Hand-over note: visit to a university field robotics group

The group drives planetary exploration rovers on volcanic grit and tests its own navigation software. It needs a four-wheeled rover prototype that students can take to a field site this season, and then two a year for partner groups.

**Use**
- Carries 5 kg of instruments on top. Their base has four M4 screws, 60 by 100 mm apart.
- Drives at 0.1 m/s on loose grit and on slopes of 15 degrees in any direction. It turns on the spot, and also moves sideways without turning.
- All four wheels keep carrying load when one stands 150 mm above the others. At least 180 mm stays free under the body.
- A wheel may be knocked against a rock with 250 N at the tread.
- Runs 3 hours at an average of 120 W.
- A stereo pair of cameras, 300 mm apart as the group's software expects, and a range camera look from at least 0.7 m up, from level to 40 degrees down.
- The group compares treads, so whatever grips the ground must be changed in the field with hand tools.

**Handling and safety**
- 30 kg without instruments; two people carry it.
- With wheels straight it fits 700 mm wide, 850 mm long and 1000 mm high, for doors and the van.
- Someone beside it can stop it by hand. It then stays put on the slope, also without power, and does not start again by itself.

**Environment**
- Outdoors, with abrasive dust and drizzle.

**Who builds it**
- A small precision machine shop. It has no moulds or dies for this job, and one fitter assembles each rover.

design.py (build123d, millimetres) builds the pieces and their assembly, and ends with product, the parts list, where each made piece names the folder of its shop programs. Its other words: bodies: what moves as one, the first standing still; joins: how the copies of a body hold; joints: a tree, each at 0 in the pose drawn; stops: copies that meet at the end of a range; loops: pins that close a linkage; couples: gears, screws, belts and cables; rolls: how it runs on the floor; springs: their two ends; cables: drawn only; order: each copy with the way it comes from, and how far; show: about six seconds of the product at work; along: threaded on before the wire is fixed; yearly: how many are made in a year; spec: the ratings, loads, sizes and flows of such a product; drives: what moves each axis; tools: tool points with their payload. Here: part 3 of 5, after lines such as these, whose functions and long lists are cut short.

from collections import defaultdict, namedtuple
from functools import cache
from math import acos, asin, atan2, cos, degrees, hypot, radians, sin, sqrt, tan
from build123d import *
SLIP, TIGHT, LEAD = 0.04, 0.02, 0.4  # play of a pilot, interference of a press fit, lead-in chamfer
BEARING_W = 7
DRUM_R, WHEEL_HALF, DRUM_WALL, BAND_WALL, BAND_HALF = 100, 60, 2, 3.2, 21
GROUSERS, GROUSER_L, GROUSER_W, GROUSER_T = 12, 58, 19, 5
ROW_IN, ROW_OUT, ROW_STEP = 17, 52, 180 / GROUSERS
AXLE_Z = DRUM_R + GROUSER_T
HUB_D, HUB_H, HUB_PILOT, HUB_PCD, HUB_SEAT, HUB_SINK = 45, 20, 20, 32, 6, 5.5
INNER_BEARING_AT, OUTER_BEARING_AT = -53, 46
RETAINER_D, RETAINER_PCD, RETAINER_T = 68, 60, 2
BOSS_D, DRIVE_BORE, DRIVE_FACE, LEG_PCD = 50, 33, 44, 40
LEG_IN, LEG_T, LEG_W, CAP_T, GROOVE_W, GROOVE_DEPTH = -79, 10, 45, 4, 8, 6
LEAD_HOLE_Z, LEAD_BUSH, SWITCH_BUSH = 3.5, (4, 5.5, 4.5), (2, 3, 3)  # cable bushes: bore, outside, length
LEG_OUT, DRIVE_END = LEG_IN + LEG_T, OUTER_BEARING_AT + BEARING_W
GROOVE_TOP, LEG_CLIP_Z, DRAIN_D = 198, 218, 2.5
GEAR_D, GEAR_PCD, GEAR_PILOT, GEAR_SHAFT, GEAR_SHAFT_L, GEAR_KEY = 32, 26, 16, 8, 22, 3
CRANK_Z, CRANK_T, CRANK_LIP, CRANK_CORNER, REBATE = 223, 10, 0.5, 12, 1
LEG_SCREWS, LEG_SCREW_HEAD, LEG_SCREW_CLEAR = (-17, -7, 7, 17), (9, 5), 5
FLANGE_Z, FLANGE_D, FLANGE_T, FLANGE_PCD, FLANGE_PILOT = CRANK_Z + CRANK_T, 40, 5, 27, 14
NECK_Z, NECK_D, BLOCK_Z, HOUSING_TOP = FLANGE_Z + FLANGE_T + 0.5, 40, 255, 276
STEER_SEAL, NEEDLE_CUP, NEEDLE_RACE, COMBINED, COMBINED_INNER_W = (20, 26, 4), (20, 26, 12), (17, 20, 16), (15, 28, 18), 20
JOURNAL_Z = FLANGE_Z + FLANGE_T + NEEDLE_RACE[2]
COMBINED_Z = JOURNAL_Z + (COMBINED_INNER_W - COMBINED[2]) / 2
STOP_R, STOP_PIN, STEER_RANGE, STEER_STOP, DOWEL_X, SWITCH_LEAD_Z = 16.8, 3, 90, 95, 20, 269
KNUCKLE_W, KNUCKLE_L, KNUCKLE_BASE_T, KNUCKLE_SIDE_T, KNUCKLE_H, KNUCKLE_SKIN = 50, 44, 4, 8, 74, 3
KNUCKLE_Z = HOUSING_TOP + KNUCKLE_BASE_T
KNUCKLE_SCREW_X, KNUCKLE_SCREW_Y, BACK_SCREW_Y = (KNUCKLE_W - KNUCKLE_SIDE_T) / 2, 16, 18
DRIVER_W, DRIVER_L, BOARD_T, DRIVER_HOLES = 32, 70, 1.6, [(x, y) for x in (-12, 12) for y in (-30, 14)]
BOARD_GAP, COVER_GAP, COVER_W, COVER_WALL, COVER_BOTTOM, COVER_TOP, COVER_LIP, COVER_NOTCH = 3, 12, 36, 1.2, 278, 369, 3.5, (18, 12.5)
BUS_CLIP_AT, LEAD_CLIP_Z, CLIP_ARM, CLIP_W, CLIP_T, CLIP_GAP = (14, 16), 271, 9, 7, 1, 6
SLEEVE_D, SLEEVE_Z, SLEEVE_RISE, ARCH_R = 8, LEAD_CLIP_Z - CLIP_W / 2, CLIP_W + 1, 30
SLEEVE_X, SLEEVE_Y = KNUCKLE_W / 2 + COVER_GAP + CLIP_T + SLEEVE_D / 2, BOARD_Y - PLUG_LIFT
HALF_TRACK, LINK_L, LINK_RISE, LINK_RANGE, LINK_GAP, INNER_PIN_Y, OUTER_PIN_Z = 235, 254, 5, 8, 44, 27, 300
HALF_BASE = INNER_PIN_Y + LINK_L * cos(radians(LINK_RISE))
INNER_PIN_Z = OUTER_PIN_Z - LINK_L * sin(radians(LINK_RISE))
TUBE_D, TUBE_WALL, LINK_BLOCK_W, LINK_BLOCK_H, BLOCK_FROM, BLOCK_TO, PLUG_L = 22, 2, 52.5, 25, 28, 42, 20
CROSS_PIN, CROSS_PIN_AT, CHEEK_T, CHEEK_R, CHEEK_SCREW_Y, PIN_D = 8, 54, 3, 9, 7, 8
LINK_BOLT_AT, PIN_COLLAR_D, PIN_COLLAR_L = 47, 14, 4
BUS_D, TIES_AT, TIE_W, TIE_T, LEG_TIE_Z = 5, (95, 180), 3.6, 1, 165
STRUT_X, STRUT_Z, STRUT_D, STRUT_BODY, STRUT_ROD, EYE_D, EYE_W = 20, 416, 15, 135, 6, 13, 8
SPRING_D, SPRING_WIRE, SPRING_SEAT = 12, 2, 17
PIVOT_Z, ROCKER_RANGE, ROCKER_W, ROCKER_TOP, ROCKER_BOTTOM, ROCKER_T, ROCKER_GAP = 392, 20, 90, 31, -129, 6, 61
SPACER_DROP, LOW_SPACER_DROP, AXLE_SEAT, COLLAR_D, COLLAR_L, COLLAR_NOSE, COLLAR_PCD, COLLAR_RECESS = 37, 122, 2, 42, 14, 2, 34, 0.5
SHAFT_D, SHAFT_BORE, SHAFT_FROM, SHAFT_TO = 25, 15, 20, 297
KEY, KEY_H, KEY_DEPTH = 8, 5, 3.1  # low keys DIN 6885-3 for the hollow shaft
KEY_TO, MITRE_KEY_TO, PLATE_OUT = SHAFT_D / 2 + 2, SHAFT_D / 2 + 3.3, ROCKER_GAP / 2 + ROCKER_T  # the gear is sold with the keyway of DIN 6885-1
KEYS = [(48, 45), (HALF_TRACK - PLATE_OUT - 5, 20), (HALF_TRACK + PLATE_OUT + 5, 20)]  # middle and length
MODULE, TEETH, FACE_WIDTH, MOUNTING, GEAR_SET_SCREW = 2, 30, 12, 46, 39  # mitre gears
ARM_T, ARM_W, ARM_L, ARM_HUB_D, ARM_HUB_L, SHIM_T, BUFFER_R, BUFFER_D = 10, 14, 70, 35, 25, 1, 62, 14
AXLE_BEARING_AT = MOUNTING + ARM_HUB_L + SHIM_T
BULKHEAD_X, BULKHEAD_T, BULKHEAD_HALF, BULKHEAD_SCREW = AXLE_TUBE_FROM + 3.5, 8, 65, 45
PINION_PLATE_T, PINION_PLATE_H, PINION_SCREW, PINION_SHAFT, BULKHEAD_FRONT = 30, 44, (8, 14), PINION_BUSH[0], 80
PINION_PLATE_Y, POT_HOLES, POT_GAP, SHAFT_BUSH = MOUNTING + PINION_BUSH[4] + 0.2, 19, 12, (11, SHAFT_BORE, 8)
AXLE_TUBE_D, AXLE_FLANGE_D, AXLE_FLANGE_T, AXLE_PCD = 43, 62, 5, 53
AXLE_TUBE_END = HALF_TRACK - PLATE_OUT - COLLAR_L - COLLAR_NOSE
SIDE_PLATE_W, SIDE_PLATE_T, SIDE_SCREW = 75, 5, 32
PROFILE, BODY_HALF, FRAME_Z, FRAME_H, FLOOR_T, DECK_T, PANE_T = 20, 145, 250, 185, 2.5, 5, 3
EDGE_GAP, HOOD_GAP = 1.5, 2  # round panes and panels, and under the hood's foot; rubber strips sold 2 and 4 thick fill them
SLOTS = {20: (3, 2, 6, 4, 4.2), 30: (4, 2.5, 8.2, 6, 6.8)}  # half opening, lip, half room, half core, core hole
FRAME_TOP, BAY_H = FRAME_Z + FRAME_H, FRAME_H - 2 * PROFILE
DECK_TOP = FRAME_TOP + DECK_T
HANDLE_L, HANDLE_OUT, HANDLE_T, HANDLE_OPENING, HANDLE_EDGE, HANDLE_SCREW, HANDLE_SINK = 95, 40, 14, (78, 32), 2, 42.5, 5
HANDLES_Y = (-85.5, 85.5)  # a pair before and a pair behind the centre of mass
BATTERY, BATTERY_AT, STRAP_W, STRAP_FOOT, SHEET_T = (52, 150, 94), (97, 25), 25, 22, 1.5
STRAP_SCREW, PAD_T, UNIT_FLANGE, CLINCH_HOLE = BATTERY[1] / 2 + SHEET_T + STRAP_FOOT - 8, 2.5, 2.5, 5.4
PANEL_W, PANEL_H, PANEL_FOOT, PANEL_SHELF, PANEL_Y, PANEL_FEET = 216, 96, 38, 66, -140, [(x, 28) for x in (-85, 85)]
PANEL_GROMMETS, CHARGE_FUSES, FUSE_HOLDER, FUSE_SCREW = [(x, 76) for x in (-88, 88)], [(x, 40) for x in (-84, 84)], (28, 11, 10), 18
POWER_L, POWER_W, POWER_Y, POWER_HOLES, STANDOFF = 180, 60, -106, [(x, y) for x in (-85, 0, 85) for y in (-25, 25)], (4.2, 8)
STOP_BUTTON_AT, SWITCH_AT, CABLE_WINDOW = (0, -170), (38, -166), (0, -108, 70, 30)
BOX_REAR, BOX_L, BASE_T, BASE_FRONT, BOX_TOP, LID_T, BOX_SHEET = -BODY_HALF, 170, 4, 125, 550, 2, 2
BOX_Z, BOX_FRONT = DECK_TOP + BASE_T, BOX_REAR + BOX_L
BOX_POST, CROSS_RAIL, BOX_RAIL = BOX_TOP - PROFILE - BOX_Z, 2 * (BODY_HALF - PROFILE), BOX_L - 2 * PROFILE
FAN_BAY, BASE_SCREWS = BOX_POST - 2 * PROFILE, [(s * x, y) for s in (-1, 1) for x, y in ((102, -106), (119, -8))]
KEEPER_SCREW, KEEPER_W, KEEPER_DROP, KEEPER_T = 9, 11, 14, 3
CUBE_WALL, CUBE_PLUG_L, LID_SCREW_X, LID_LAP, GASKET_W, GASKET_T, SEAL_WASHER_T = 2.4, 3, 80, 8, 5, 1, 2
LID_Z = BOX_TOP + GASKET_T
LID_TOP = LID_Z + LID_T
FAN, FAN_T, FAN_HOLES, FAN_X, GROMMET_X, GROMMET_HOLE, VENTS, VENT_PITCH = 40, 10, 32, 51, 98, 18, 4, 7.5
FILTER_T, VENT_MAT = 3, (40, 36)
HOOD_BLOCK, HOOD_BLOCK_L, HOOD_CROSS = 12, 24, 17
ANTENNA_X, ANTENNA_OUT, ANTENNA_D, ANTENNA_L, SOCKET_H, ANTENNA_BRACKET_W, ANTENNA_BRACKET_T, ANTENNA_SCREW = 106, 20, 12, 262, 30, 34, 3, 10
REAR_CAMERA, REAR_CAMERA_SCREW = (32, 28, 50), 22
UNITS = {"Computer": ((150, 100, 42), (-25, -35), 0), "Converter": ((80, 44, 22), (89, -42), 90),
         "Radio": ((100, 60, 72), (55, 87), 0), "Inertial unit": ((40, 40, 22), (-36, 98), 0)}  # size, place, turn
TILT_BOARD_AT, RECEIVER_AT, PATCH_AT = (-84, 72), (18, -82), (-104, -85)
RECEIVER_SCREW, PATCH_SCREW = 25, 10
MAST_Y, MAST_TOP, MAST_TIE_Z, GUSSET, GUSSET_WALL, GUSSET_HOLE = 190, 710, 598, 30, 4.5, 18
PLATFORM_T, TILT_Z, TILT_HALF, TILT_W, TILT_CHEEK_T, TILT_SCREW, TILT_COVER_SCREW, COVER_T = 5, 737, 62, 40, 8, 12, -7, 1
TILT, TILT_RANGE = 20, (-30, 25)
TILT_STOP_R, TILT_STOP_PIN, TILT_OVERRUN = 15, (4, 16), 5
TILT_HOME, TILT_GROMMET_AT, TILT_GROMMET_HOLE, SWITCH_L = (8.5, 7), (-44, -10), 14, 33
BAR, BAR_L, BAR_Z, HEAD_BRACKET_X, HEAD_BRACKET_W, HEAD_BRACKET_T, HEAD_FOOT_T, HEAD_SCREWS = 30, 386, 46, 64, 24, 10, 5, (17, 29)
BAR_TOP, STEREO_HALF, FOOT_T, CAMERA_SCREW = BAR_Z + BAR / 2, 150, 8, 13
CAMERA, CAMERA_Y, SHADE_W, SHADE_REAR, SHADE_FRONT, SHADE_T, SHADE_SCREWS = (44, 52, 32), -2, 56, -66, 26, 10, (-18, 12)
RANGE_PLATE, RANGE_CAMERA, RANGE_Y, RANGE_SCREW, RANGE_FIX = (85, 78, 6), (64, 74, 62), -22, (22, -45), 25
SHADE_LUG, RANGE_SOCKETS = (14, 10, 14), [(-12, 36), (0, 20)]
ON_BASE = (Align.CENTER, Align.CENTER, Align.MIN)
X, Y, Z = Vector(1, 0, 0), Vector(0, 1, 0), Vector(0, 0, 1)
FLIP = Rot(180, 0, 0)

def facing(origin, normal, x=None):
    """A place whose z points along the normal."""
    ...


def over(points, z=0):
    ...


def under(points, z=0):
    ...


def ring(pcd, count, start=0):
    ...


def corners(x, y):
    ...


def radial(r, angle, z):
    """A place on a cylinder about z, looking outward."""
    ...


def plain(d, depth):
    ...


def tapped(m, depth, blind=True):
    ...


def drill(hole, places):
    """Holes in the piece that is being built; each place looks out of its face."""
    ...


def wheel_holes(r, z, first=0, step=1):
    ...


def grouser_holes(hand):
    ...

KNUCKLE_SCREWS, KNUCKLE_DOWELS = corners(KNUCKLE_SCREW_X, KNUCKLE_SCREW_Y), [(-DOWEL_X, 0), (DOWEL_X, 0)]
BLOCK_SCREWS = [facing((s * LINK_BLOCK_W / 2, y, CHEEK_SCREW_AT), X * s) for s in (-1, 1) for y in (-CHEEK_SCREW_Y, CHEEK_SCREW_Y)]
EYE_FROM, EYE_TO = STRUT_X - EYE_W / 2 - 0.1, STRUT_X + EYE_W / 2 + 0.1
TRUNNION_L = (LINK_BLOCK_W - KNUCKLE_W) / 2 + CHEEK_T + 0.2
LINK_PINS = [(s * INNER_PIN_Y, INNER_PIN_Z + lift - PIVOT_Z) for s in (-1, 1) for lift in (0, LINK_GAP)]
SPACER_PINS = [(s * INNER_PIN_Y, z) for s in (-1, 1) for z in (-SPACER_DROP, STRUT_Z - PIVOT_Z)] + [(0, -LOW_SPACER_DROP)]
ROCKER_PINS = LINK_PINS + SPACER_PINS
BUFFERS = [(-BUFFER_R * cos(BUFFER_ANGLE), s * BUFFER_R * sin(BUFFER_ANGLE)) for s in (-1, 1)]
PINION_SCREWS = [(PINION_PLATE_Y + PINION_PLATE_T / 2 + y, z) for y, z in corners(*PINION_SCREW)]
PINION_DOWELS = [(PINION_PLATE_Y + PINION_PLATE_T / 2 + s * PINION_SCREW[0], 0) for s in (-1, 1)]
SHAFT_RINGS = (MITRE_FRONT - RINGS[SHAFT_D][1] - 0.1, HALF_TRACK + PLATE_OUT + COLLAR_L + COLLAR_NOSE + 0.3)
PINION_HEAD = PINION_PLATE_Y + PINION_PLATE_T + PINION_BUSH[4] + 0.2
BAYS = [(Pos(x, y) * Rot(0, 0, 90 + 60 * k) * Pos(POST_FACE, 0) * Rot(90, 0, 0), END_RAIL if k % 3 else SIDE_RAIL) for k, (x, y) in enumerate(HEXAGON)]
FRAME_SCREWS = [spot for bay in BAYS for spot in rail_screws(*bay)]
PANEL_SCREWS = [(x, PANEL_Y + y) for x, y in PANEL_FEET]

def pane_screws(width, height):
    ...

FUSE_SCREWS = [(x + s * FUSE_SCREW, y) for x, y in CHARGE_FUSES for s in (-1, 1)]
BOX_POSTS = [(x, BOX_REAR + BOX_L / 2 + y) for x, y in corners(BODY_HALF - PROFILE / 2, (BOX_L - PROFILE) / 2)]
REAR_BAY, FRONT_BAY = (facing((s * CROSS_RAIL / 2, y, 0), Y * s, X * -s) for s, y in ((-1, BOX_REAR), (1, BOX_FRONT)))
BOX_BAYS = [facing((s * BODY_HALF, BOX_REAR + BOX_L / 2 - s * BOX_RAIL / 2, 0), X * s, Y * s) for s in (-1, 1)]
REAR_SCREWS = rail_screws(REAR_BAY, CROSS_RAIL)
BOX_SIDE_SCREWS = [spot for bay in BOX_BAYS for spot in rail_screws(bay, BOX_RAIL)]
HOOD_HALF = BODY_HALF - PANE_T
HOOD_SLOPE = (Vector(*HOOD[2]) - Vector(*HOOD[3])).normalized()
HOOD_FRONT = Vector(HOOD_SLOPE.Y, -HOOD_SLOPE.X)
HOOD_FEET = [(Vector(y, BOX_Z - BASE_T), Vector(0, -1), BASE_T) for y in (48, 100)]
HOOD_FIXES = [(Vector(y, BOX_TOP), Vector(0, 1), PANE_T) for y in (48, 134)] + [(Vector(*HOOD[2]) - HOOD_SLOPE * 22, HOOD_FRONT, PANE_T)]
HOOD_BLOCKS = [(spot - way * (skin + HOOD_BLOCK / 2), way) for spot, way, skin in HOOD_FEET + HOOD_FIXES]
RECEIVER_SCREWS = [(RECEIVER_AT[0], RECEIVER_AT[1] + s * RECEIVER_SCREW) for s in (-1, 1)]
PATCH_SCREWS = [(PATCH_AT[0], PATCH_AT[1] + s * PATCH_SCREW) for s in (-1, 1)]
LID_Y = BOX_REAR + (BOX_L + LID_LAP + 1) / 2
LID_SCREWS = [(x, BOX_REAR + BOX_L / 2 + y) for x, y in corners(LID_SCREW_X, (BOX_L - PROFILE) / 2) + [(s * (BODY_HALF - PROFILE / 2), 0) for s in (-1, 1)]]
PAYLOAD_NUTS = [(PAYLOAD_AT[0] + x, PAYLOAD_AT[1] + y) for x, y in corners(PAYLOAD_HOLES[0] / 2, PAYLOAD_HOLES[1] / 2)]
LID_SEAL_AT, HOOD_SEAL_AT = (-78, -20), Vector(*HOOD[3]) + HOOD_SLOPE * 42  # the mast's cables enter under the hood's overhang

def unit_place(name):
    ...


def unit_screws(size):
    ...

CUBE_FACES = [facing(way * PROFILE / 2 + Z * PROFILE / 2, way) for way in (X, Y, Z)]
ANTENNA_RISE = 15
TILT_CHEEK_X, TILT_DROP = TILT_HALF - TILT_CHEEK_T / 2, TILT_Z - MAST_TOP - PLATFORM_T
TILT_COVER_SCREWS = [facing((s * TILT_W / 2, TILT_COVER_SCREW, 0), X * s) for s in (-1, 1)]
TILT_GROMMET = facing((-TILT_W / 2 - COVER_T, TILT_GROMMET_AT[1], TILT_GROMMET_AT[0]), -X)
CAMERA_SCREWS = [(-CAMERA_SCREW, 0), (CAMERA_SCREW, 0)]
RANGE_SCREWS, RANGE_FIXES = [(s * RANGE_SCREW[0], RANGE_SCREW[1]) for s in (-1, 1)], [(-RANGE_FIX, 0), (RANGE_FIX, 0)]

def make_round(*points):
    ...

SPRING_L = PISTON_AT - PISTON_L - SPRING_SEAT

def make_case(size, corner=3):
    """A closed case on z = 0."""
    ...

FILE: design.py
def make_patch_antenna():
    with BuildPart() as patch:
        add(make_case((36, 40, 13), 6))
        drill(tapped(3, 7), under([(0, -PATCH_SCREW), (0, PATCH_SCREW)]))
    return patch.part


def make_camera():
    """Its underside lies on z = 0; the lens's thread looks along +y."""
    with BuildPart() as camera:
        with Locations((0, CAMERA_Y, 0)):
            Box(*CAMERA, align=ON_BASE)
        chamfer(camera.edges().filter_by(Axis.Y), 1.5)
        with Locations((0, CAMERA_Y - CAMERA[1] / 2, CAMERA[2] / 2)):
            Cylinder(7, 16, rotation=(90, 0, 0))
        drill(plain(25, 5), [facing((0, CAMERA_Y + CAMERA[1] / 2, CAMERA[2] / 2), Y)])
        drill(tapped(4, 8), under(CAMERA_SCREWS))
        drill(tapped(3, 6), over([(0, y) for y in SHADE_SCREWS], CAMERA[2]))
    return camera.part


def make_lens():
    return make_round((0, -4), (25, -4), (25, 0), (29, 0), (29, 12), (32, 12), (32, 24, 1), (26, 24), (22, 20), (0, 22))


def make_range_camera():
    width, length, height = RANGE_CAMERA
    with BuildPart() as camera:
        with BuildSketch(Plane.XZ):
            with Locations((0, height / 2)):
                RectangleRounded(width, height, 3)
                with GridLocations(width, 8, 2, 7):
                    Rectangle(8, 3, mode=Mode.SUBTRACT)
            with Locations((0, height)), GridLocations(8, 0, 6, 1):
                Rectangle(3, 6, mode=Mode.SUBTRACT)
        extrude(amount=length / 2, both=True)
        with Locations(*[(x, -length / 2, z) for x, z in RANGE_SOCKETS]):
            Cylinder(6, 20, rotation=(90, 0, 0))
        with Locations((6, -length / 2, 42)):  # a capped socket
            Cylinder(4, 4, rotation=(90, 0, 0))
        drill(plain(44, 2), [facing((0, length / 2, height / 2), Y)])
        drill(tapped(4, 8), under([(x, y - RANGE_Y) for x, y in RANGE_SCREWS]))
    return camera.part


# ---------------------------------------------------------------- assembly

PLACES, BODIES, JOINS, ORDER, SCREWS = defaultdict(list), defaultdict(list, body=[]), [], [], {}
JOINTS, LOOPS, STOPS, SPRINGS, DRIVES, WHEELS, CABLES = [], [], [], [], [], [], []


def xyz(v):
    return [round(c, 4) + 0.0 for c in Vector(v)]


def axis_of(place, way=Z):
    return (place * Pos(way)).position - place.position


class Stage:
    """Pieces that are put together in order, aside or on the rover."""

    def __init__(self, name, body):
        self.name, self.body, self.steps = name, body, []

    def copy(self, piece, place, body=None):
        PLACES[piece].append(place)
        BODIES[body or self.body].append(name := f"{piece}-{len(PLACES[piece])}")
        return name

    def step(self, names, way, travel):
        self.steps.append({"put": names, "from": xyz(way), "travel": travel} if self.steps else {"put": names})

    def put(self, piece, place, way=1, travel=60, body=None, join=None):
        """way: a direction, or 1 or -1 along the place's own z; join: (copy, kind)."""
        name = self.copy(piece, place, body)
        self.step([name], way if isinstance(way, Vector) else axis_of(place) * way, travel)
        if join:
            JOINS.append([name, *join])
        return name

    def many(self, piece, places, way=1, travel=30, body=None):
        by_way = defaultdict(list)
        for place in places:
            by_way[tuple(xyz(way if isinstance(way, Vector) else axis_of(place) * way))].append(self.copy(piece, place, body))
        for direction, names in by_way.items():
            self.step(names, direction, travel)
        return [name for names in by_way.values() for name in names]

    def screws(self, kind, m, length, places, body=None, lock="thread lock", deep=8, grade=""):
        SCREWS[name := f"{kind} screw M{m}x{length}{grade}, {lock}"] = kind, m, length, grade
        return self.many(name, places, 1, length + deep, body)

    def tie(self, piece, place, around, body=None):
        self.steps.append({"put": [name := self.copy(piece, place, body)], "in_place": "tied"})
        JOINS.append([name, around, "tie"])

    def pour(self, piece, place, into, body=None):
        self.steps.append({"put": [name := self.copy(piece, place, body)], "in_place": "poured"})
        JOINS.append([name, into, "glue"])

    def clinched(self, piece, place, nuts, way, travel, kind="Clinch nut"):
        """A piece of sheet with its nuts pressed in beforehand."""
        sheet = Stage(f"{piece.lower()} {len(PLACES[piece]) + 1}", self.body)
        name = sheet.put(piece, place)
        for nut in nuts:
            sheet.put(kind, nut, -1 if "standoff" in kind else 1, 10, join=(name, "press"))
        self.take(sheet, way, travel)
        return name

    def window_screws(self, places):
        """Liquid lock would crack the acrylic."""
        return self.screws("Button", 4, 10, places, lock="nylon patch")

    def unit(self, parts, way, travel):
        """The parts of one bought unit: (piece, place, body) each."""
        self.step(names := [self.copy(*part) for part in parts], way, travel)
        return names

    def bearing(self, size, place, way, travel, inner, outer):
        return self.unit([(f"Bearing {size} inner", place, inner), (f"Bearing {size} outer", place, outer)], axis_of(place) * way, travel)

    def gearmotor(self, name, face, turn, travel, fixed, moving):
        return self.unit([(f"{name} gearmotor", face * Rot(0, 0, turn), fixed), (f"{name} gearmotor shaft", face, moving)], -axis_of(face), travel)

    def take(self, other, way, travel):
        ORDER.append({"group": other.name, "steps": other.steps})
        self.step(["@" + other.name], way, travel)


def on(frame, places):
    return [frame * place for place in places]


def hinge(name, fixed, moving, at, axis, span=None, **more):
    JOINTS.append({"name": name, "type": "hinge", "on": fixed, "moves": moving, "at": xyz(at), "axis": xyz(axis), **({"range": list(span)} if span else {}), **more})


def cable(d, colour, *way):
    """way: (body, place, point, direction) each, point and direction as seen in that place."""
    through = [[body, xyz((place * Pos(point)).position), xyz(axis_of(place, Vector(direction).normalized()))] for body, place, point, direction in way]
    CABLES.append({"d": d, "finish": colour, "through": through})


def build_wheel(corner, steered, away, leg, wheel):
    """Drive, wheel and leg of one corner; in `steered`, y * away points away from the rocker."""
    axle = steered * Pos(0, 0, AXLE_Z) * Rot(0, 90, 0)
    out, stage = axis_of(axle), Stage(f"{corner} wheel", wheel)
    housing = stage.put("Drive housing", axle, body=leg)
    motor = stage.gearmotor("Drive", axle * Pos(0, 0, DRIVE_FACE), 0, 150, leg, wheel)
    stage.screws("Flat", 3, 14, on(axle, over(ring(GEAR_PCD, 4), DRIVE_END)), leg)
    inner, face = Stage(f"{corner} inner disc", wheel), axle * Pos(0, 0, -WHEEL_HALF)
    disc = inner.put("Inner disc", face)
    inner.put("Wheel seal", face, -1, 20, join=(disc, "press"))
    JOINS.append([inner.bearing("6808", axle * Pos(0, 0, INNER_BEARING_AT), 1, 20, leg, wheel)[1], disc, "press"])
    retainer = axle * Pos(0, 0, INNER_BEARING_AT + BEARING_W)
    inner.put("Bearing retainer", retainer, 1, 20)
    inner.screws("Cap", 3, 8, on(retainer, over(ring(RETAINER_PCD, 4, 45), RETAINER_T)))
    stage.take(inner, out, 140)
    stage.put("Wheel circlip", retainer, 1, 130, leg, (housing, "snap"))
    stage.put("Drum", axle, 1, 140)
    outer = Stage(f"{corner} outer disc", wheel)
    disc = outer.put("Outer disc", axle * Pos(0, 0, WHEEL_HALF) * FLIP)
    JOINS.append([outer.bearing("6807", axle * Pos(0, 0, OUTER_BEARING_AT), -1, 20, leg, wheel)[1], disc, "press"])
    stage.take(outer, out, 40)
    stage.put("Wheel hub", axle * Pos(0, 0, WHEEL_HALF), 1, 30)
    stage.screws("Cap", 4, 20, on(axle, over(ring(HUB_PCD, 6), WHEEL_HALF + HUB_H - HUB_SINK)))
    # The chevrons point the same way on all four wheels; the holes between the grousers are plugged
    tread, grousers = Pos(axle.position) * Rot(0, 90, 0), []
    for piece, hand, row in (("Right grouser", -1, tread * Rot(0, 0, ROW_STEP / 2)), ("Left grouser", 1, tread * Rot(0, 0, -ROW_STEP / 2) * FLIP)):
        for k in range(GROUSERS):
            place = row * Rot(0, 0, 2 * k * ROW_STEP)
            grousers.append(stage.put(piece, place, axis_of(place, X), 30))
            stage.screws("Flat", 3, 10, on(place, grouser_holes(hand)))
    plugs = [place for z, first in ((ROW_IN, 0), (ROW_OUT, 1), (-ROW_IN, 1), (-ROW_OUT, 0)) for place in wheel_holes(DRUM_R, z, first, 2)]
    stage.screws("Button", 3, 6, on(tread, plugs))
    foot = axle * Pos(0, 0, LEG_IN)
    shank = stage.put("Leg", foot, -1, 30, leg)
    cover = Stage(f"{corner} leg cap", leg)
    cap = cover.put("Leg cap", foot)
    cover.put("Lead bush", foot * radial(DRIVE_BORE / 2 - 0.3 - LEAD_BUSH[2], 180, LEAD_HOLE_Z), 1, 15, join=(cap, "press"))
    stage.take(cover, -out, 30)
    stage.screws("Flat", 3, 20, on(foot, under(ring(LEG_PCD, 4, 45), -CAP_T)), leg)
    stage.pour("Lead potting", foot, shank, leg)
    stage.tie("Leg tie", steered * Pos(LEG_IN + LEG_T / 2, 0, LEG_TIE_Z), shank, leg)
    stage.put("Clip spacer", clip := steered * facing((LEG_IN, 0, LEG_CLIP_Z), -X, Y * away), 1, 20, leg)
    stage.put("Lead clip", clip * Pos(0, 0, CLIP_GAP), 1, 20, leg)
    stage.screws("Button", 3, 14, [clip * Pos(0, 0, CLIP_GAP + 2 * CLIP_T)], leg)
    hinge(wheel, leg, wheel, axle.position, X)
    DRIVES.append({"joint": wheel, "by": motor, "rated": 6, "peak": 12, "speed": 60, "brake": True})
    WHEELS.append([wheel, *grousers])
    return stage


KNUCKLE_BACK = facing((0, -KNUCKLE_L / 2, KNUCKLE_Z + KNUCKLE_H / 2), -Y, X)


def build_knuckle(corner, upright, steered, knuckle, leg):
    """Steering unit of one corner; in `upright`, +y points to the rocker."""
    at, stage = lambda z: upright * Pos(0, 0, z), Stage(f"{corner} steering unit", knuckle)
    housing = stage.put("Steering housing", at(NECK_Z))
    stage.put("Needle bearing", at(NECK_Z + STEER_SEAL[2]), -1, 30, join=(housing, "press"))
    stage.put("Steering seal", at(NECK_Z), -1, 20, join=(housing, "press"))
    stage.bearing("5902", at(COMBINED_Z), 1, 30, leg, knuckle)
    spindle = Stage(f"{corner} steering shaft", leg)
    shaft = spindle.put("Steering shaft", at(FLANGE_Z))
    spindle.put("Needle race", at(FLANGE_Z + FLANGE_T), 1, 45, join=(shaft, "press"))
    spindle.put("Stop pin", at(FLANGE_Z - 4) * Pos(0, STOP_R), 1, 45, join=(shaft, "press"))
    spindle.put("Home magnet", at(FLANGE_Z + FLANGE_T - 3) * Pos(0, -STOP_R), 1, 45, join=(shaft, "glue"))
    stage.take(spindle, -Z, 45)
    stage.put("Steering circlip", at(JOURNAL_Z + COMBINED_INNER_W), 1, 20, leg, (shaft, "snap"))
    stage.put("Clamp ring", at(COMBINED_Z + COMBINED[2]), 1, 20)
    stage.put("Home switch", at(NECK_Z + 0.5) * Pos(0, -STOP_R), 1, 45, join=(housing, "glue"))
    stage.put("Switch bush", at(SWITCH_LEAD_Z) * facing((0, SWITCH_BUSH[2] - KNUCKLE_L / 2, 0), -Y), 1, 15, join=(housing, "press"))
    for place in on(at(HOUSING_TOP - 6.5), over(KNUCKLE_DOWELS)):
        stage.put("Dowel", place, 1, 20, join=(housing, "press"))
    drive = Stage(f"{corner} steering motor", knuckle)
    drive.put("Knuckle base", at(HOUSING_TOP))
    motor = drive.gearmotor("Steering", at(KNUCKLE_Z) * Rot(0, 180, 0), 45, 40, knuckle, leg)
    drive.screws("Flat", 3, 10, on(at(HOUSING_TOP), under(ring(GEAR_PCD, 4, 45))))
    stage.take(drive, Z, 40)
    for s in (-1, 1):
        stage.put("Knuckle side", at(KNUCKLE_Z) * facing((s * KNUCKLE_SCREW_X, 0, 0), X, Y), axis_of(upright, X) * s, 30)
    stage.screws("Cap", 4, 35, on(at(BLOCK_Z), under(KNUCKLE_SCREWS)))
    stage.put("Knuckle top", top := at(KNUCKLE_Z + KNUCKLE_H), 1, 20)
    stage.screws("Button", 3, 8, on(top, over(KNUCKLE_SCREWS, KNUCKLE_SKIN)))
    stage.put("Bus clip", clip := top * Pos(BUS_CLIP_AT[0] - CLIP_ARM, BUS_CLIP_AT[1], KNUCKLE_SKIN), 1, 20)
    stage.screws("Button", 3, 6, [clip * Pos(0, 0, 2 * CLIP_T)])
    back = upright * KNUCKLE_BACK
    stage.clinched("Knuckle back", back, on(back, over(DRIVER_HOLES)), axis_of(back), 20, "Short standoff")
    stage.screws("Button", 3, 8, on(back, over(corners(KNUCKLE_SCREW_X, BACK_SCREW_Y), KNUCKLE_SKIN)))
    stage.put("Driver board", board := back * Pos(0, 0, KNUCKLE_SKIN + BOARD_GAP), 1, 20)
    stage.many("Pillar, thread lock", on(board, over(DRIVER_HOLES, BOARD_T)))
    stage.put("Crank", crank := steered * Pos(0, 0, CRANK_Z), -1, 20, leg)
    stage.screws("Cap", 4, 10, on(crank, under(ring(FLANGE_PCD, 4, 45), 4.5)), leg)
    # The stop pin ends the travel 5 degrees past the controller's range
    hinge(f"{corner} steering", knuckle, leg, at(NECK_Z).position, Z, (-STEER_RANGE, STEER_RANGE))
    DRIVES.append({"joint": f"{corner} steering", "by": motor, "rated": 5, "peak": 8, "speed": 30})
    return stage


def sleeve_place(upright, away):
    return upright * facing((away * SLEEVE_X, 0, SLEEVE_Z), Z, Vector(-away * SLEEVE_X, SLEEVE_Y))


def close_knuckle(stage, upright, away, knuckle):
    """With the wheel on and all leads plugged in: the drive lead's clip on the inboard side, x * away, then the cover."""
    stage.put("Pillar, thread lock", post := upright * facing((away * KNUCKLE_W / 2, CLIP_ARM, LEAD_CLIP_Z), X * away, -Y), 1, 20, knuckle)
    lead = Stage(f"{knuckle} lead", knuckle)
    hose = lead.put("Lead sleeve", sleeve_place(upright, away))
    lead.put("Sleeve clip", clip := post * Pos(0, 0, COVER_GAP), Z, 15, join=(hose, "clamp"))
    stage.take(lead, axis_of(post), 60)
    stage.screws("Button", 3, 6, [clip * Pos(0, 0, 2 * CLIP_T)], knuckle, "nylon patch")
    face = upright * KNUCKLE_BACK * Pos(0, 0, KNUCKLE_SKIN + BOARD_GAP + BOARD_T + COVER_GAP + COVER_WALL)
    stage.put("Board cover", face * Rot(-90, 0, 0), axis_of(face), 70, knuckle)
    stage.screws("Button", 3, 6, on(face, over(DRIVER_HOLES)), knuckle, "nylon patch")


def build_link(body, root, lower):
    """One link from its inner pin at `root`; +x of that place is outboard."""
    stage, out = Stage(body, body), axis_of(root, X)
    tube = stage.put("Link tube", root)
    for end, side in ((root, 1), (root * Pos(0, 0, LINK_L) * FLIP, -1)):
        block = stage.put("Link block", end, -1, 30, join=(tube, "glue"))
        across = end * Pos(0, 0, CROSS_PIN_AT) * Rot(0, 90, 0)
        if lower and side < 0:
            stage.put("Strut stud", across, 1, 45, join=(block, "press"))
        else:
            stage.put("Cross pin", across * Pos(0, 0, -TUBE_D / 2), 1, 45, join=(block, "press"))
        for s in (-1, 1):
            # The bushes' flanges look toward the rocker plates and toward the knuckle
            place = end * facing((s * (LINK_BLOCK_W + CHEEK_T) / 2, 0, 0), X * s * side, Z)
            cheek = stage.put("Link cheek", place, out * s, 20)
            stage.put("Link bush", place * Pos(0, 0, CHEEK_T / 2), 1, 12, join=(cheek, "press"))
        stage.many("Fitted screw, thread lock", [end * place * Pos(0, 0, CHEEK_T) for place in BLOCK_SCREWS])
    level = root * Rot(0, 0, 180 * (axis_of(root, Y).Z < 0))
    bolt = level * radial(TUBE_D / 2, 90 if lower else -90, LINK_BOLT_AT)
    stage.screws("Cap", 3, 30, [bolt])
    stage.put("Nut M3", bolt * Pos(0, 0, -TUBE_D) * FLIP, 1, 20)
    if not lower:
        for along in TIES_AT:
            stage.tie("Link tie", level * Pos(0, 0, along), tube)
    return stage

def build_side(side, sx):
    """Rocker of one side with its links, struts, steering units and wheels."""
    rocker, out = f"{side} rocker", X * sx
    stage, middle = Stage(f"{side} side", rocker), facing((sx * HALF_TRACK, 0, PIVOT_Z), out, Y * sx)

    def plate(turn):
        place, cheek = middle * turn * Pos(0, 0, ROCKER_GAP / 2), Stage(f"{side} rocker plate {len(PLACES['Rocker plate'])}", rocker)
        hub = cheek.put("Rocker hub", place * Pos(0, 0, ROCKER_T))
        for dowel in on(place, over(ring(COLLAR_PCD, 2), COLLAR_RECESS)):
            cheek.put("Hub dowel", dowel, -1, 20, join=(hub, "press"))
        cheek.put("Rocker plate", place, -1, 20)
        cheek.screws("Flat", 3, 10, on(place, under(ring(COLLAR_PCD, 4, 45), COLLAR_RECESS)))
        stage.take(cheek, axis_of(place), 30)
        return place * Pos(0, 0, ROCKER_T)

    def screw_down(face):
        stage.many("Axle collar", on(face, over(LINK_PINS)))
        stage.screws("Cap", 4, 16, on(face, over(LINK_PINS, PIN_COLLAR_L)))
        stage.screws("Cap", 4, 12, on(face, over(SPACER_PINS)))

    inner_face = plate(Rot(0, 180, 0))
    for y, z in ROCKER_PINS:
        stage.put("Strut axle" if z > 0 else "Link axle", middle * Pos(y, z), 1, 20)
    screw_down(inner_face)
    ends = (("front", 1), ("rear", -1))
    for end, sy in ends:
        corner, rise = f"{end} {side}", Vector(0, sy * cos(radians(LINK_RISE)), sin(radians(LINK_RISE)))
        lower, upper, knuckle, cylinder, rod = (f"{corner} {part}" for part in ("lower link", "upper link", "knuckle", "strut cylinder", "strut rod"))
        root = Vector(sx * HALF_TRACK, sy * INNER_PIN_Y, INNER_PIN_Z)
        for body, lift in ((lower, 0), (upper, LINK_GAP)):
            stage.take(build_link(body, facing(root + Z * lift, rise, out), not lift), out, 80)
        top, foot = Vector(root.X, root.Y, STRUT_Z) + out * STRUT_X, root + rise * (LINK_L - CROSS_PIN_AT) + out * STRUT_X
        barrel = facing(top, foot - top, out)
        coil = barrel * Pos(0, 0, SPRING_SEAT)
        *strut, spring = stage.unit([("Strut cylinder", barrel, cylinder), ("Strut rod", facing(foot, top - foot, out), rod), ("Strut spring", coil, cylinder)], out, 30)
        SPRINGS.append({"copy": spring, "from": [cylinder, xyz(coil.position)], "to": [rod, xyz((coil * Pos(0, 0, SPRING_L)).position)]})
        for eye, body in ((top, rocker), (foot, lower)):
            stage.put("E-clip", facing(eye + out * (EYE_TO - STRUT_X), out, Y * sx), Z, 25, body)
        # The strut's spring carries the corner, and the link floats between the strut's two ends
        hinge(f"{corner} suspension", rocker, lower, root, X * sy, (-LINK_RANGE, LINK_RANGE))
        hinge(knuckle, lower, knuckle, root + rise * LINK_L, X)
        hinge(upper, rocker, upper, root + Z * LINK_GAP, X)
        hinge(cylinder, rocker, cylinder, top, X)
        JOINTS.append({"name": rod, "type": "slide", "on": cylinder, "moves": rod, "at": xyz(foot), "axis": xyz((foot - top).normalized())})
        LOOPS.append({"between": [upper, knuckle], "at": xyz(root + rise * LINK_L + Z * LINK_GAP), "axis": [1, 0, 0]})
        LOOPS.append({"between": [rod, lower], "at": xyz(foot), "axis": [1, 0, 0]})
        STOPS.extend({"joint": f"{corner} suspension", "at": s * LINK_RANGE, "between": strut} for s in (-1, 1))
    screw_down(plate(Location()))
    for end, sy in ends:
        corner, spot = f"{end} {side}", Pos(sx * HALF_TRACK, sy * HALF_BASE)
        upright, steered, knuckle, leg = spot * Rot(0, 0, 90 + 90 * sy), spot * Rot(0, 0, 90 - 90 * sx), f"{corner} knuckle", f"{corner} leg"
        stage.take(build_knuckle(corner, upright, steered, knuckle, leg), Y * sy, 60)
        pins = [spot * facing((s * KNUCKLE_W / 2, 0, OUTER_PIN_Z + lift), X * s) for s in (-1, 1) for lift in (0, LINK_GAP)]
        stage.many("Trunnion", pins, 1, 20, knuckle)
        stage.many("Trunnion collar", [pin * Pos(0, 0, TRUNNION_L + 1) for pin in pins], 1, 20, knuckle)
        stage.screws("Cap", 5, 16, [pin * Pos(0, 0, TRUNNION_L + 1 + PIN_COLLAR_L) for pin in pins], knuckle)
        stage.take(build_wheel(corner, steered, sx * sy, leg, f"{corner} wheel"), Y * sy, 200)
        stage.screws("Cap", 5, 20, on(steered, over([(LEG_IN + LEG_T / 2, y) for y in LEG_SCREWS], FLANGE_Z - LEG_SCREW_HEAD[1])), leg, grade=" 10.9 zinc flake")
        wire_corner(corner, rocker, sx, sy, upright, steered)
        close_knuckle(stage, upright, sx * sy, knuckle)
    # The ground under the wheels sets the rockers
    hinge(rocker, "body", rocker, middle.position, X, **({"span": (-ROCKER_RANGE, ROCKER_RANGE), "holds_by": "load"} if sx > 0 else {}))
    return stage, [middle * turn * radial(KEY_TOP + 6, 90, PLATE_OUT + COLLAR_L / 2) for turn in (Location(), Rot(0, 180, 0))]


KEY_TOP = SHAFT_D / 2 - KEY_DEPTH + KEY_H


def shaft_place(sx):
    return facing((0, 0, PIVOT_Z), X * sx, Y * sx)


def key_place(sx, middle):
    return shaft_place(sx) * radial(SHAFT_D / 2 - KEY_DEPTH, 90, middle)


def build_half_axle(side, sx):
    """Bulkhead, side plate and axle tube with the shaft, its stop arm and its gear."""
    rocker, out, axis = f"{side} rocker", X * sx, shaft_place(sx)
    stage = Stage(f"{side} half axle", "body")
    tube = stage.put("Axle tube", axis)
    stage.put("Side plate", axis * Pos(0, 0, BODY_HALF), -1, 110)
    stage.screws("Cap", 4, 10, on(axis, over(ring(AXLE_PCD, 4, 45), BODY_HALF + SIDE_PLATE_T + AXLE_FLANGE_T)))
    stage.put("Axle spacer", axis * Pos(0, 0, AXLE_BEARING_AT + BEARING_W), 1, 130, rocker)
    for x, way in ((AXLE_BEARING_AT, -1), (AXLE_TUBE_END - BEARING_W, 1)):
        JOINS.append([stage.bearing("6805", axis * Pos(0, 0, x), way, 30, rocker, "body")[1], tube, "press"])
    stage.put("Bulkhead", facing((sx * (BULKHEAD_X + BULKHEAD_T / 2), 0, PIVOT_Z), X, Y), -out, 20)
    stage.put("Axle ring", axis * Pos(0, 0, BULKHEAD_X) * FLIP, 1, 20, join=(tube, "snap"))
    rotor = Stage(f"{side} pivot shaft", rocker)
    shaft = rotor.put("Pivot shaft", axis)
    for end in (axis * Pos(0, 0, SHAFT_TO), axis * Pos(0, 0, SHAFT_FROM) * FLIP):
        rotor.put("Shaft bush", end * Pos(0, 0, 0.5 - SHAFT_BUSH[2]), 1, 15, join=(shaft, "press"))
    rotor.put("Long key", key_place(sx, KEYS[0][0]), 1, 20)
    stage.arm = rotor.put("Stop arm", facing((sx * MOUNTING, 0, PIVOT_Z), out, Y), -1, 60)
    stage.gear = rotor.put("Side gear", axis, -1, 40)
    rotor.put("Shaft circlip", axis * Pos(0, 0, SHAFT_RINGS[0]), -1, 15, join=(shaft, "snap"))
    rotor.screws("Set", 5, 6, [axis * radial(KEY_TOP + 6, 90, x) for x in (GEAR_SET_SCREW, MOUNTING + ARM_T / 2)])
    rotor.put("Shim", axis * Pos(0, 0, AXLE_BEARING_AT - SHIM_T), 1, 240)  # picked in steps of 0.1 to set the gears' backlash
    stage.take(rotor, -out, 250)
    return stage


def build_differential():
    stage, axis = Stage("differential", "body"), facing((0, 0, PIVOT_Z), Y, -X)
    plate = stage.put("Pinion plate", axis * Pos(0, 0, PINION_PLATE_Y))
    for place in (axis * Pos(0, 0, PINION_PLATE_Y) * FLIP, axis * Pos(0, 0, PINION_PLATE_Y + PINION_PLATE_T)):
        stage.put("Pinion bush", place, 1, 20, join=(plate, "press"))
    stage.put("Pinion shaft", axis, 1, 70, "pinion")
    pinion = stage.put("Pinion", meshed := axis * Rot(0, 0, 180 / TEETH), -1, 40, "pinion")
    stage.screws("Set", 5, 12, [meshed * radial((PINION_SHAFT - SLIP) / 2 + 12, 90, GEAR_SET_SCREW)], "pinion")
    ears, pot = over([(-POT_HOLES, 0), (POT_HOLES, 0)]), axis * Pos(0, 0, PINION_PLATE_Y + PINION_PLATE_T + POT_GAP)
    stage.many("Long spacer", on(pot * Pos(0, 0, -POT_GAP), ears))
    stage.unit([("Potentiometer", pot, "body"), ("Potentiometer shaft", pot * Pos(0, 0, -10), "pinion")], Y, 30)
    stage.screws("Button", 3, 20, on(pot * Pos(0, 0, 2), ears))
    stage.screws("Set", 3, 6, [axis * radial(3 + 6, 90, PINION_HEAD + 5)], "pinion")
    halves = []
    for side, sx in (("right", 1), ("left", -1)):
        for y, z in PINION_DOWELS:
            stage.put("Dowel", facing((sx * (BULKHEAD_X - 5.5), y, PIVOT_Z + z), X * sx), 1, 20, join=(plate, "press"))
        stage.take(half := build_half_axle(side, sx), X * sx, 60)
        if sx > 0:
            for y, z in BUFFERS:
                stage.put("Stop rod", place := facing((0, y, PIVOT_Z + z), X), -1, 130)
                STOPS.append({"joint": "right rocker", "at": ROCKER_RANGE if z < 0 else -ROCKER_RANGE,
                              "between": [half.arm, stage.put("Buffer", place * Pos(0, 0, 0.5 - BULKHEAD_X), -1, 130)]})
        for m, spots in ((4, BUFFERS), (5, PINION_SCREWS)):
            stage.screws("Cap", m, 16, [facing((sx * (BULKHEAD_X + BULKHEAD_T), y, PIVOT_Z + z), X * sx) for y, z in spots])
        halves.append(half)
    hinge("pinion", "body", "pinion", axis.position, Y)
    return stage, [{"follows": "pinion", "drive": "right rocker", "ratio": -1, "between": [pinion, halves[0].gear]},
                   {"follows": "left rocker", "drive": "pinion", "ratio": 1, "between": [halves[1].gear, pinion]}]


def rail_place(bay, z):
    return bay * Pos(0, z + PROFILE / 2, -PROFILE / 2) * Rot(0, 90, 0)


def bracket_places(bay, length, z, upper):
    turns = (FLIP, Rot(0, 0, 180)) if upper else (Location(), Rot(0, 180, 0))
    return [bay * Pos(x, z, -PROFILE / 2) * turn for x, turn in zip((0, length), turns)]


def slotted(stage, piece, place, nuts, way, travel, size=PROFILE):
    """A length of profile with its slot nuts slid in beforehand."""
    rail = Stage(f"{piece.lower()} {len(PLACES[piece]) + 1}", stage.body)
    rail.put(piece, place)
    for nut in sorted(nuts, key=lambda n: n.position.dot(axis_of(place))):
        rail.put(f"Slot nut {size}", nut, axis_of(place), 400)
    stage.take(rail, way, travel)


def side_nuts(sx, z, ys):
    return [facing((sx * BODY_HALF, y, z + PROFILE / 2), X * sx, Y) for y in ys]


def pane(stage, piece, bay, length, z, height, t):
    place = bay * Pos(length / 2, z + height / 2, -PANE_T)
    edged = Stage(f"{piece.lower()} {len(PLACES[piece]) + 1}", stage.body)
    sheet = edged.put(piece, place)
    edged.put(f"{piece} edging", place, 1, 20, join=(sheet, "glue"))
    stage.take(edged, axis_of(place), 20)
    return on(place, over(pane_screws(length, height), t))


POWER_PLACE = Pos(0, POWER_Y, FRAME_Z + PANEL_H - SHEET_T + STANDOFF[1])


def build_power_panel():
    """The board's plugs and fuses look up, behind the rear windows."""
    stage, face = Stage("power panel", "body"), facing((0, PANEL_Y, FRAME_Z), -Y, X)
    panel = stage.clinched("Power panel", facing((0, PANEL_Y, FRAME_Z), X, Y), over(PANEL_SCREWS, FRAME_Z + SHEET_T), Z, 0)
    for place in on(POWER_PLACE, over(POWER_HOLES, -STANDOFF[1])):
        stage.put("Standoff", place, -1, 15, join=(panel, "press"))
    stage.many("Grommet 1.5", on(face, over(PANEL_GROMMETS)))
    stage.many("Charge fuse", on(face, over(CHARGE_FUSES)))
    stage.screws("Button", 3, 8, on(face, over(FUSE_SCREWS, 2)))
    stage.many("Nut M3", on(face, under(FUSE_SCREWS, -SHEET_T)))
    stage.put("Power board", POWER_PLACE, 1, 30)
    stage.screws("Button", 3, 6, on(POWER_PLACE, over(POWER_HOLES, BOARD_T)))
    return stage


def gussets(stage, z, up):
    """Two corner brackets at one end of the mast."""
    for s in (-1, 1):
        place = facing((s * PROFILE / 2, MAST_Y, z), Y * (-s * up), X * s)
        stage.put("Gusset", place, X * s, 40)
        stage.screws("Cap", 4, 10, [place * facing((GUSSET_WALL, GUSSET_HOLE, 0), X)])
        stage.put("Wide washer", washer := place * facing((GUSSET_HOLE, GUSSET_WALL, 0), Y), 1, 20)
        stage.screws("Cap", 4, 10, [washer * Pos(0, 0, 1)])


def build_deck():
    stage, top = Stage("deck", "body"), FRAME_TOP - PROFILE
    stage.put("Deck", Pos(0, 0, FRAME_TOP))
    nuts = [facing((s * PROFILE / 2, MAST_Y, z), X * s, Z) for s in (-1, 1) for z in (DECK_TOP + GUSSET_HOLE, MAST_TOP - GUSSET_HOLE)]
    slotted(stage, "Mast", Pos(0, MAST_Y, DECK_TOP), nuts, Z, 30)
    stage.screws("Flat", 5, 16, under([(0, MAST_Y)], FRAME_TOP))
    for piece, nut, spot in (("Stop button", "Panel nut M16", STOP_BUTTON_AT), ("Main switch", "Panel nut M12", SWITCH_AT)):
        stage.put(piece, Pos(*spot, DECK_TOP), 1, 45)
        stage.put(nut, Pos(*spot, FRAME_TOP) * FLIP, 1, 45)
    nuts_y = [-SIDE_SCREW, SIDE_SCREW] + [y + s * HANDLE_SCREW for y in HANDLES_Y for s in (-1, 1)]
    for k, (bay, length) in enumerate(BAYS):
        if k % 3:
            stage.put("End rail", rail_place(bay, top), -Z, 30)
        else:
            slotted(stage, "Side rail", rail_place(bay, top), side_nuts(1 if k == 0 else -1, top, nuts_y), -Z, 30)
        stage.many("Corner bracket", bracket_places(bay, length, top, True), -Z)
    stage.screws("Flat", 4, 30, over(FRAME_SCREWS, DECK_TOP))
    return stage


HOOD_SEAL_PLACE = facing((0, HOOD_SEAL_AT.X, HOOD_SEAL_AT.Y), Vector(0, HOOD_FRONT.X, HOOD_FRONT.Y), X)
LID_SEAL_PLACE = Pos(*LID_SEAL_AT, LID_TOP)
FAN_PANEL = REAR_BAY * Pos(CROSS_RAIL / 2, BOX_Z + FAN_BAY / 2, -PANE_T)
ANTENNA_SEAL_PLACES = {s: FAN_PANEL * Pos(s * GROMMET_X, 0, BOX_SHEET) for s in (-1, 1)}


def build_top_box():
    stage, top, floor = Stage("top box", "body"), BOX_TOP - PROFILE, Pos(0, 0, BOX_Z)
    base = stage.put("Box base", Pos(0, 0, DECK_TOP))
    stage.put("Window seal", floor * Pos(*CABLE_WINDOW[:2]), 1, 20, join=(base, "press"))
    stage.many("Box post", over(BOX_POSTS, BOX_Z))
    stage.screws("Flat", 5, 16, under(BOX_POSTS, DECK_TOP))
    for bay, length in ((REAR_BAY, CROSS_RAIL), *((bay, BOX_RAIL) for bay in BOX_BAYS)):
        stage.many("Corner bracket", bracket_places(bay, length, BOX_Z, False), Z)
    stage.screws("Flat", 4, 12, under(REAR_SCREWS + BOX_SIDE_SCREWS, DECK_TOP))
    for name in UNITS:
        stage.put(name, floor * unit_place(name), 1, 100)
        stage.screws("Button", 3, 6, on(floor * unit_place(name), over(unit_screws(UNITS[name][0]), UNIT_FLANGE)))
    board = floor * Pos(*TILT_BOARD_AT)
    stage.many("Short spacer", on(board, over(DRIVER_HOLES)))
    stage.put("Driver board", board * Pos(0, 0, BOARD_GAP), 1, 30)
    stage.screws("Button", 3, 8, on(board, over(DRIVER_HOLES, BOARD_GAP + BOARD_T)))
    fans = Stage("fan panel", "body")
    panel = fans.put("Fan panel", FAN_PANEL)
    fans.put("Fan panel edging", FAN_PANEL, 1, 20, join=(panel, "glue"))
    fans.put("Vent filter", FAN_PANEL * FLIP, 1, 20, join=(panel, "glue"))
    for s in (-1, 1):  # both fans blow the same way
        fans.put("Fan", (place := FAN_PANEL * Pos(s * FAN_X, 0)) * FLIP, 1, 20)
        fans.put("Fan filter", place * Pos(0, 0, -FAN_T) * FLIP, 1, 20)
        fans.put("Fan guard", place * Pos(0, 0, BOX_SHEET), 1, 20)
        fans.screws("Button", 3, 20, on(place, over(corners(FAN_HOLES / 2, FAN_HOLES / 2), BOX_SHEET + 1.5)))
        fans.many("Nut M3", on(place, under(corners(FAN_HOLES / 2, FAN_HOLES / 2), -FAN_T - FILTER_T)))
        fans.put("Antenna seal", ANTENNA_SEAL_PLACES[s], 1, 20, join=(panel, "press"))
    stage.take(fans, -Y, 40)
    stage.many("Corner bracket", bracket_places(REAR_BAY, CROSS_RAIL, BOX_Z + FAN_BAY, True), Z, 80)
    stage.screws("Button", 4, 10, on(FAN_PANEL, over(pane_screws(CROSS_RAIL, FAN_BAY), BOX_SHEET)))
    face = lambda x, down=0: facing((x, BOX_REAR, top + PROFILE / 2 - down * PROFILE), -Y, X)
    lid_nuts = lambda bay: [facing((x, y, BOX_TOP), Z, axis_of(bay, X)) for x, y in LID_SCREWS if (bay.inverse() * Pos(x, y)).position.Z > -PROFILE]
    keeper_nuts = [face(s * KEEPER_SCREW, 2) for s in (-1, 1)]
    slotted(stage, "Box cross rail", rail_place(REAR_BAY, top - 2 * PROFILE), keeper_nuts, Z, 60)
    stage.put("Panel keeper", face(0, 2), 1, 20)
    stage.screws("Button", 4, 8, [nut * Pos(0, 0, KEEPER_T) for nut in keeper_nuts])
    stage.put("Box cross rail", rail_place(REAR_BAY, top - PROFILE), Z, 60)
    antenna_nuts = [face(x + dx) for x, dx in corners(ANTENNA_X, ANTENNA_SCREW)]
    slotted(stage, "Box cross rail", rail_place(REAR_BAY, top), antenna_nuts + [face(-REAR_CAMERA_SCREW), face(REAR_CAMERA_SCREW)] + lid_nuts(REAR_BAY), Z, 30)
    slot_floor = top + PROFILE / 2 + SLOTS[PROFILE][3]
    stage.screws("Cap", 4, 65, over(REAR_SCREWS, slot_floor))
    stage.put("Rear camera", face(0) * Pos(0, -4), 1, 20)
    stage.screws("Button", 4, 8, [face(s * REAR_CAMERA_SCREW) * Pos(0, 0, 3) for s in (-1, 1)])
    for s in (-1, 1):
        stage.put("Antenna bracket", face(s * ANTENNA_X) * Rot(0, -90, 0), -Y, 20)
    stage.screws("Button", 4, 8, [nut * Pos(0, 0, ANTENNA_BRACKET_T) for nut in antenna_nuts])
    for s in (-1, 1):
        socket = Pos(s * ANTENNA_X, BOX_REAR - ANTENNA_OUT, top + PROFILE / 2 + ANTENNA_RISE)
        stage.put("Antenna socket", socket, 1, 30)
        stage.put("Panel nut M10", socket * Pos(0, 0, -ANTENNA_BRACKET_T) * FLIP, 1, 30)
        stage.put("Antenna", socket * Pos(0, 0, SOCKET_H), 1, 20)
    for bay in BOX_BAYS:
        screws = pane(stage, "Box panel", bay, BOX_RAIL, BOX_Z, BOX_POST, BOX_SHEET)
        stage.many("Corner bracket", bracket_places(bay, BOX_RAIL, top, True), Z)
        stage.screws("Button", 4, 10, screws)
        slotted(stage, "Box side rail", rail_place(bay, top), lid_nuts(bay), Z, 30)
    slotted(stage, "Box cross rail", rail_place(FRONT_BAY, top), lid_nuts(FRONT_BAY), Z, 30)
    cubes = [place * Rot(0, 0, turn) for place, turn in zip(over(BOX_POSTS, top), (180, 90, 270, 0))]
    for cube, place in zip(stage.many("Corner cube", cubes), cubes):
        stage.screws("Button", 5, 12, [mouth * Pos(0, 0, CUBE_WALL - PROFILE) for mouth in on(place, CUBE_FACES)], deep=PROFILE)
        for mouth in on(place, CUBE_FACES[:2]):
            stage.put("Cube plug", mouth * Pos(0, 0, -CUBE_PLUG_L), 1, 15, join=(cube, "press"))
    stage.screws("Cap", 4, 25, over(BOX_SIDE_SCREWS, slot_floor))
    for s in (-1, 1):
        blocks = [facing((s * HOOD_HALF, p.X, p.Y), X * -s, Vector(0, way.X, way.Y)) for p, way in HOOD_BLOCKS]
        side = Stage(f"hood side {len(PLACES['Hood side']) + 1}", "body")
        sheet = side.put("Hood side", facing((s * (HOOD_HALF + PANE_T / 2), 0, 0), X, Y))
        side.put("Hood side edging", Pos(s * (HOOD_HALF + PANE_T / 2), BOX_FRONT, BOX_Z), -Y, 20, join=(sheet, "glue"))
        side.many("Hood block", blocks)
        side.window_screws([block * Pos(0, 0, -PANE_T) * FLIP for block in blocks])
        stage.take(side, X * s, 40)
        stage.screws("Flat", 4, 12, under([(s * (HOOD_HALF - HOOD_CROSS), p.X) for p, *_ in HOOD_FEET], DECK_TOP))
    edged = Stage("hood", "body")
    hood = edged.put("Hood", facing((0, 0, 0), X, Y))
    for s in (-1, 1):
        edged.put("Hood edging", facing((s * (HOOD_HALF - EDGE_GAP / 2), 0, 0), X, Y), X * s, 20, join=(hood, "glue"))
    edged.put("Hood foot edging", facing((0, 0, 0), X, Y), Vector(0, -HOOD_SLOPE.X, -HOOD_SLOPE.Y), 20, join=(hood, "glue"))
    stage.take(edged, (Y + Z).normalized(), 130)
    stage.window_screws([facing((s * (HOOD_HALF - HOOD_CROSS), p.X, p.Y), Vector(0, way.X, way.Y)) for s in (-1, 1) for p, way, _ in HOOD_FIXES])
    stage.put("Hood seal", HOOD_SEAL_PLACE, 1, 20, join=(hood, "press"))
    return stage


def build_lid():
    """A foam strip runs all round; washers glued under the screws' holes stop its squeeze at a third."""
    stage = Stage("lid", "body")
    lid = stage.clinched("Lid", Pos(0, 0, LID_Z), under(PAYLOAD_NUTS, LID_Z), Z, 0, "Blind clinch nut")
    stage.put("Lid gasket", Pos(0, LID_Y, LID_Z) * FLIP, 1, 20, join=(lid, "glue"))
    for place in under(LID_SCREWS, LID_Z):
        stage.put("Wide washer", place, 1, 20, join=(lid, "glue"))
    stage.put("Satellite receiver", Pos(*RECEIVER_AT, LID_TOP), 1, 20)
    stage.put("Patch antenna", Pos(*PATCH_AT, LID_TOP), 1, 20)
    stage.screws("Button", 3, 8, under(RECEIVER_SCREWS + PATCH_SCREWS, LID_Z))
    stage.put("Lid seal", LID_SEAL_PLACE, 1, 20, join=(lid, "press"))
    return stage


TILT_AXIS = facing((0, MAST_Y, TILT_Z), X, Y)
HEAD = Pos(0, MAST_Y, TILT_Z) * Rot(-TILT, 0, 0)


def build_head():
    stage, up = Stage("camera bar", "head"), axis_of(HEAD)
    below = [HEAD * facing((s * (HEAD_BRACKET_X + x), 0, BAR_Z - BAR / 2), -Z, X) for s in (-1, 1) for x in HEAD_SCREWS]
    slotted(stage, "Camera bar", HEAD * facing((0, 0, BAR_Z), X, Y), below + on(HEAD, over(RANGE_FIXES, BAR_TOP)), up, 30, BAR)
    for s in (-1, 1):
        stage.put("Bar cap", HEAD * facing((s * BAR_L / 2, 0, BAR_Z), X * s, Y), 1, 20, join=("Camera bar-1", "press"))
        foot = HEAD * Pos(s * STEREO_HALF, 0, BAR_TOP)
        stage.put("Camera foot", foot, 1, 20)
        stage.put("Camera", camera := foot * Pos(0, 0, FOOT_T), 1, 20)
        stage.screws("Cap", 4, 35, on(foot, under(CAMERA_SCREWS, -BAR / 2 - SLOTS[BAR][3])))
        stage.put("Lens", camera * facing((0, CAMERA_Y + CAMERA[1] / 2, CAMERA[2] / 2), Y), 1, 20)
        stage.put("Camera shade", shade := camera * Pos(0, 0, CAMERA[2]), 1, 40)
        stage.screws("Cap", 3, 12, on(shade, over([(0, y) for y in SHADE_SCREWS], SHADE_T - 3)))
    stage.put("Range plate", plate := HEAD * Pos(0, 0, BAR_TOP), 1, 20)
    stage.screws("Flat", 4, 12, on(plate, over(RANGE_FIXES, RANGE_PLATE[2])))
    stage.put("Range camera", plate * Pos(0, RANGE_Y, RANGE_PLATE[2]), 1, 20)
    stage.screws("Flat", 4, 12, on(plate, under(RANGE_SCREWS)))
    return stage, [nut * Pos(0, 0, HEAD_FOOT_T) for nut in below]


def build_tilt_unit(rover):
    rover.put("Platform", platform := Pos(0, MAST_Y, MAST_TOP), 1, 20)
    rover.screws("Flat", 5, 16, [platform * Pos(0, 0, PLATFORM_T)])
    gussets(rover, MAST_TOP, -1)
    right, left = Stage("tilt motor", "body"), Stage("tilt idler", "body")
    right.put("Motor cheek", cheek := TILT_AXIS * Pos(0, 0, TILT_CHEEK_X))
    motor = right.gearmotor("Tilt", cheek * Pos(0, 0, -TILT_CHEEK_T / 2) * Rot(0, 0, -TILT), TILT, 40, "body", "head")
    right.screws("Flat", 3, 14, on(cheek, over(ring(GEAR_PCD, 4), TILT_CHEEK_T / 2)))
    idler = left.put("Idler cheek", cheek := TILT_AXIS * Rot(0, 180, 0) * Pos(0, 0, TILT_CHEEK_X))
    JOINS.append([left.bearing("688", inside := cheek * Pos(0, 0, -TILT_CHEEK_T / 2), -1, 20, "head", "body")[1], idler, "press"])
    left.put("Idler pin", inside, -1, 40, "head")
    left.put("Home switch", HEAD * facing((-TILT_HALF - 0.5, -TILT_HOME[0], TILT_HOME[1]), X), 1, 45, join=(idler, "glue"))
    for stage, s in ((right, 1), (left, -1)):
        bracket = HEAD * facing((s * HEAD_BRACKET_X, 0, 0), X * s, Y * s)
        arm = Stage(f"head bracket {len(PLACES['Head bracket']) + 1}", "head")
        name = arm.put("Head bracket", bracket)
        if s < 0:
            arm.put("Home magnet", bracket * Pos(*TILT_HOME), -1, 10, join=(name, "glue"))
            arm.put("Tilt stop pin", bracket * Pos(0, TILT_STOP_R, HEAD_BRACKET_T - TILT_STOP_PIN[1]), -1, 20, join=(name, "press"))
        stage.take(arm, X * s, 30)
        stage.screws("Set", 4, 8, [bracket * radial((GEAR_SHAFT - SLIP / 2) / 2 + 8, -90, HEAD_BRACKET_T / 2)], "head")
        rover.take(stage, Z, 60)
    rover.screws("Button", 4, 12, on(platform, under(corners(TILT_CHEEK_X, TILT_SCREW))))
    cover = Stage("tilt cover", "body")
    cover.put("Tilt cover", TILT_AXIS)
    cover.put("Grommet 1", TILT_AXIS * TILT_GROMMET, 1, 20)
    rover.take(cover, Z, 60)
    rover.screws("Button", 3, 6, [TILT_AXIS * Pos(0, 0, s * TILT_CHEEK_X) * p * Pos(0, 0, COVER_T) for s in (-1, 1) for p in TILT_COVER_SCREWS])
    head, screws = build_head()
    rover.take(head, axis_of(HEAD), 40)
    rover.screws("Cap", 4, 12, screws, "head")
    # The stop pin ends the travel 5 degrees past the controller's range
    hinge("head tilt", "body", "head", TILT_AXIS.position, -X, TILT_RANGE)
    DRIVES.append({"joint": "head tilt", "by": motor, "rated": 5, "peak": 10, "speed": 30})
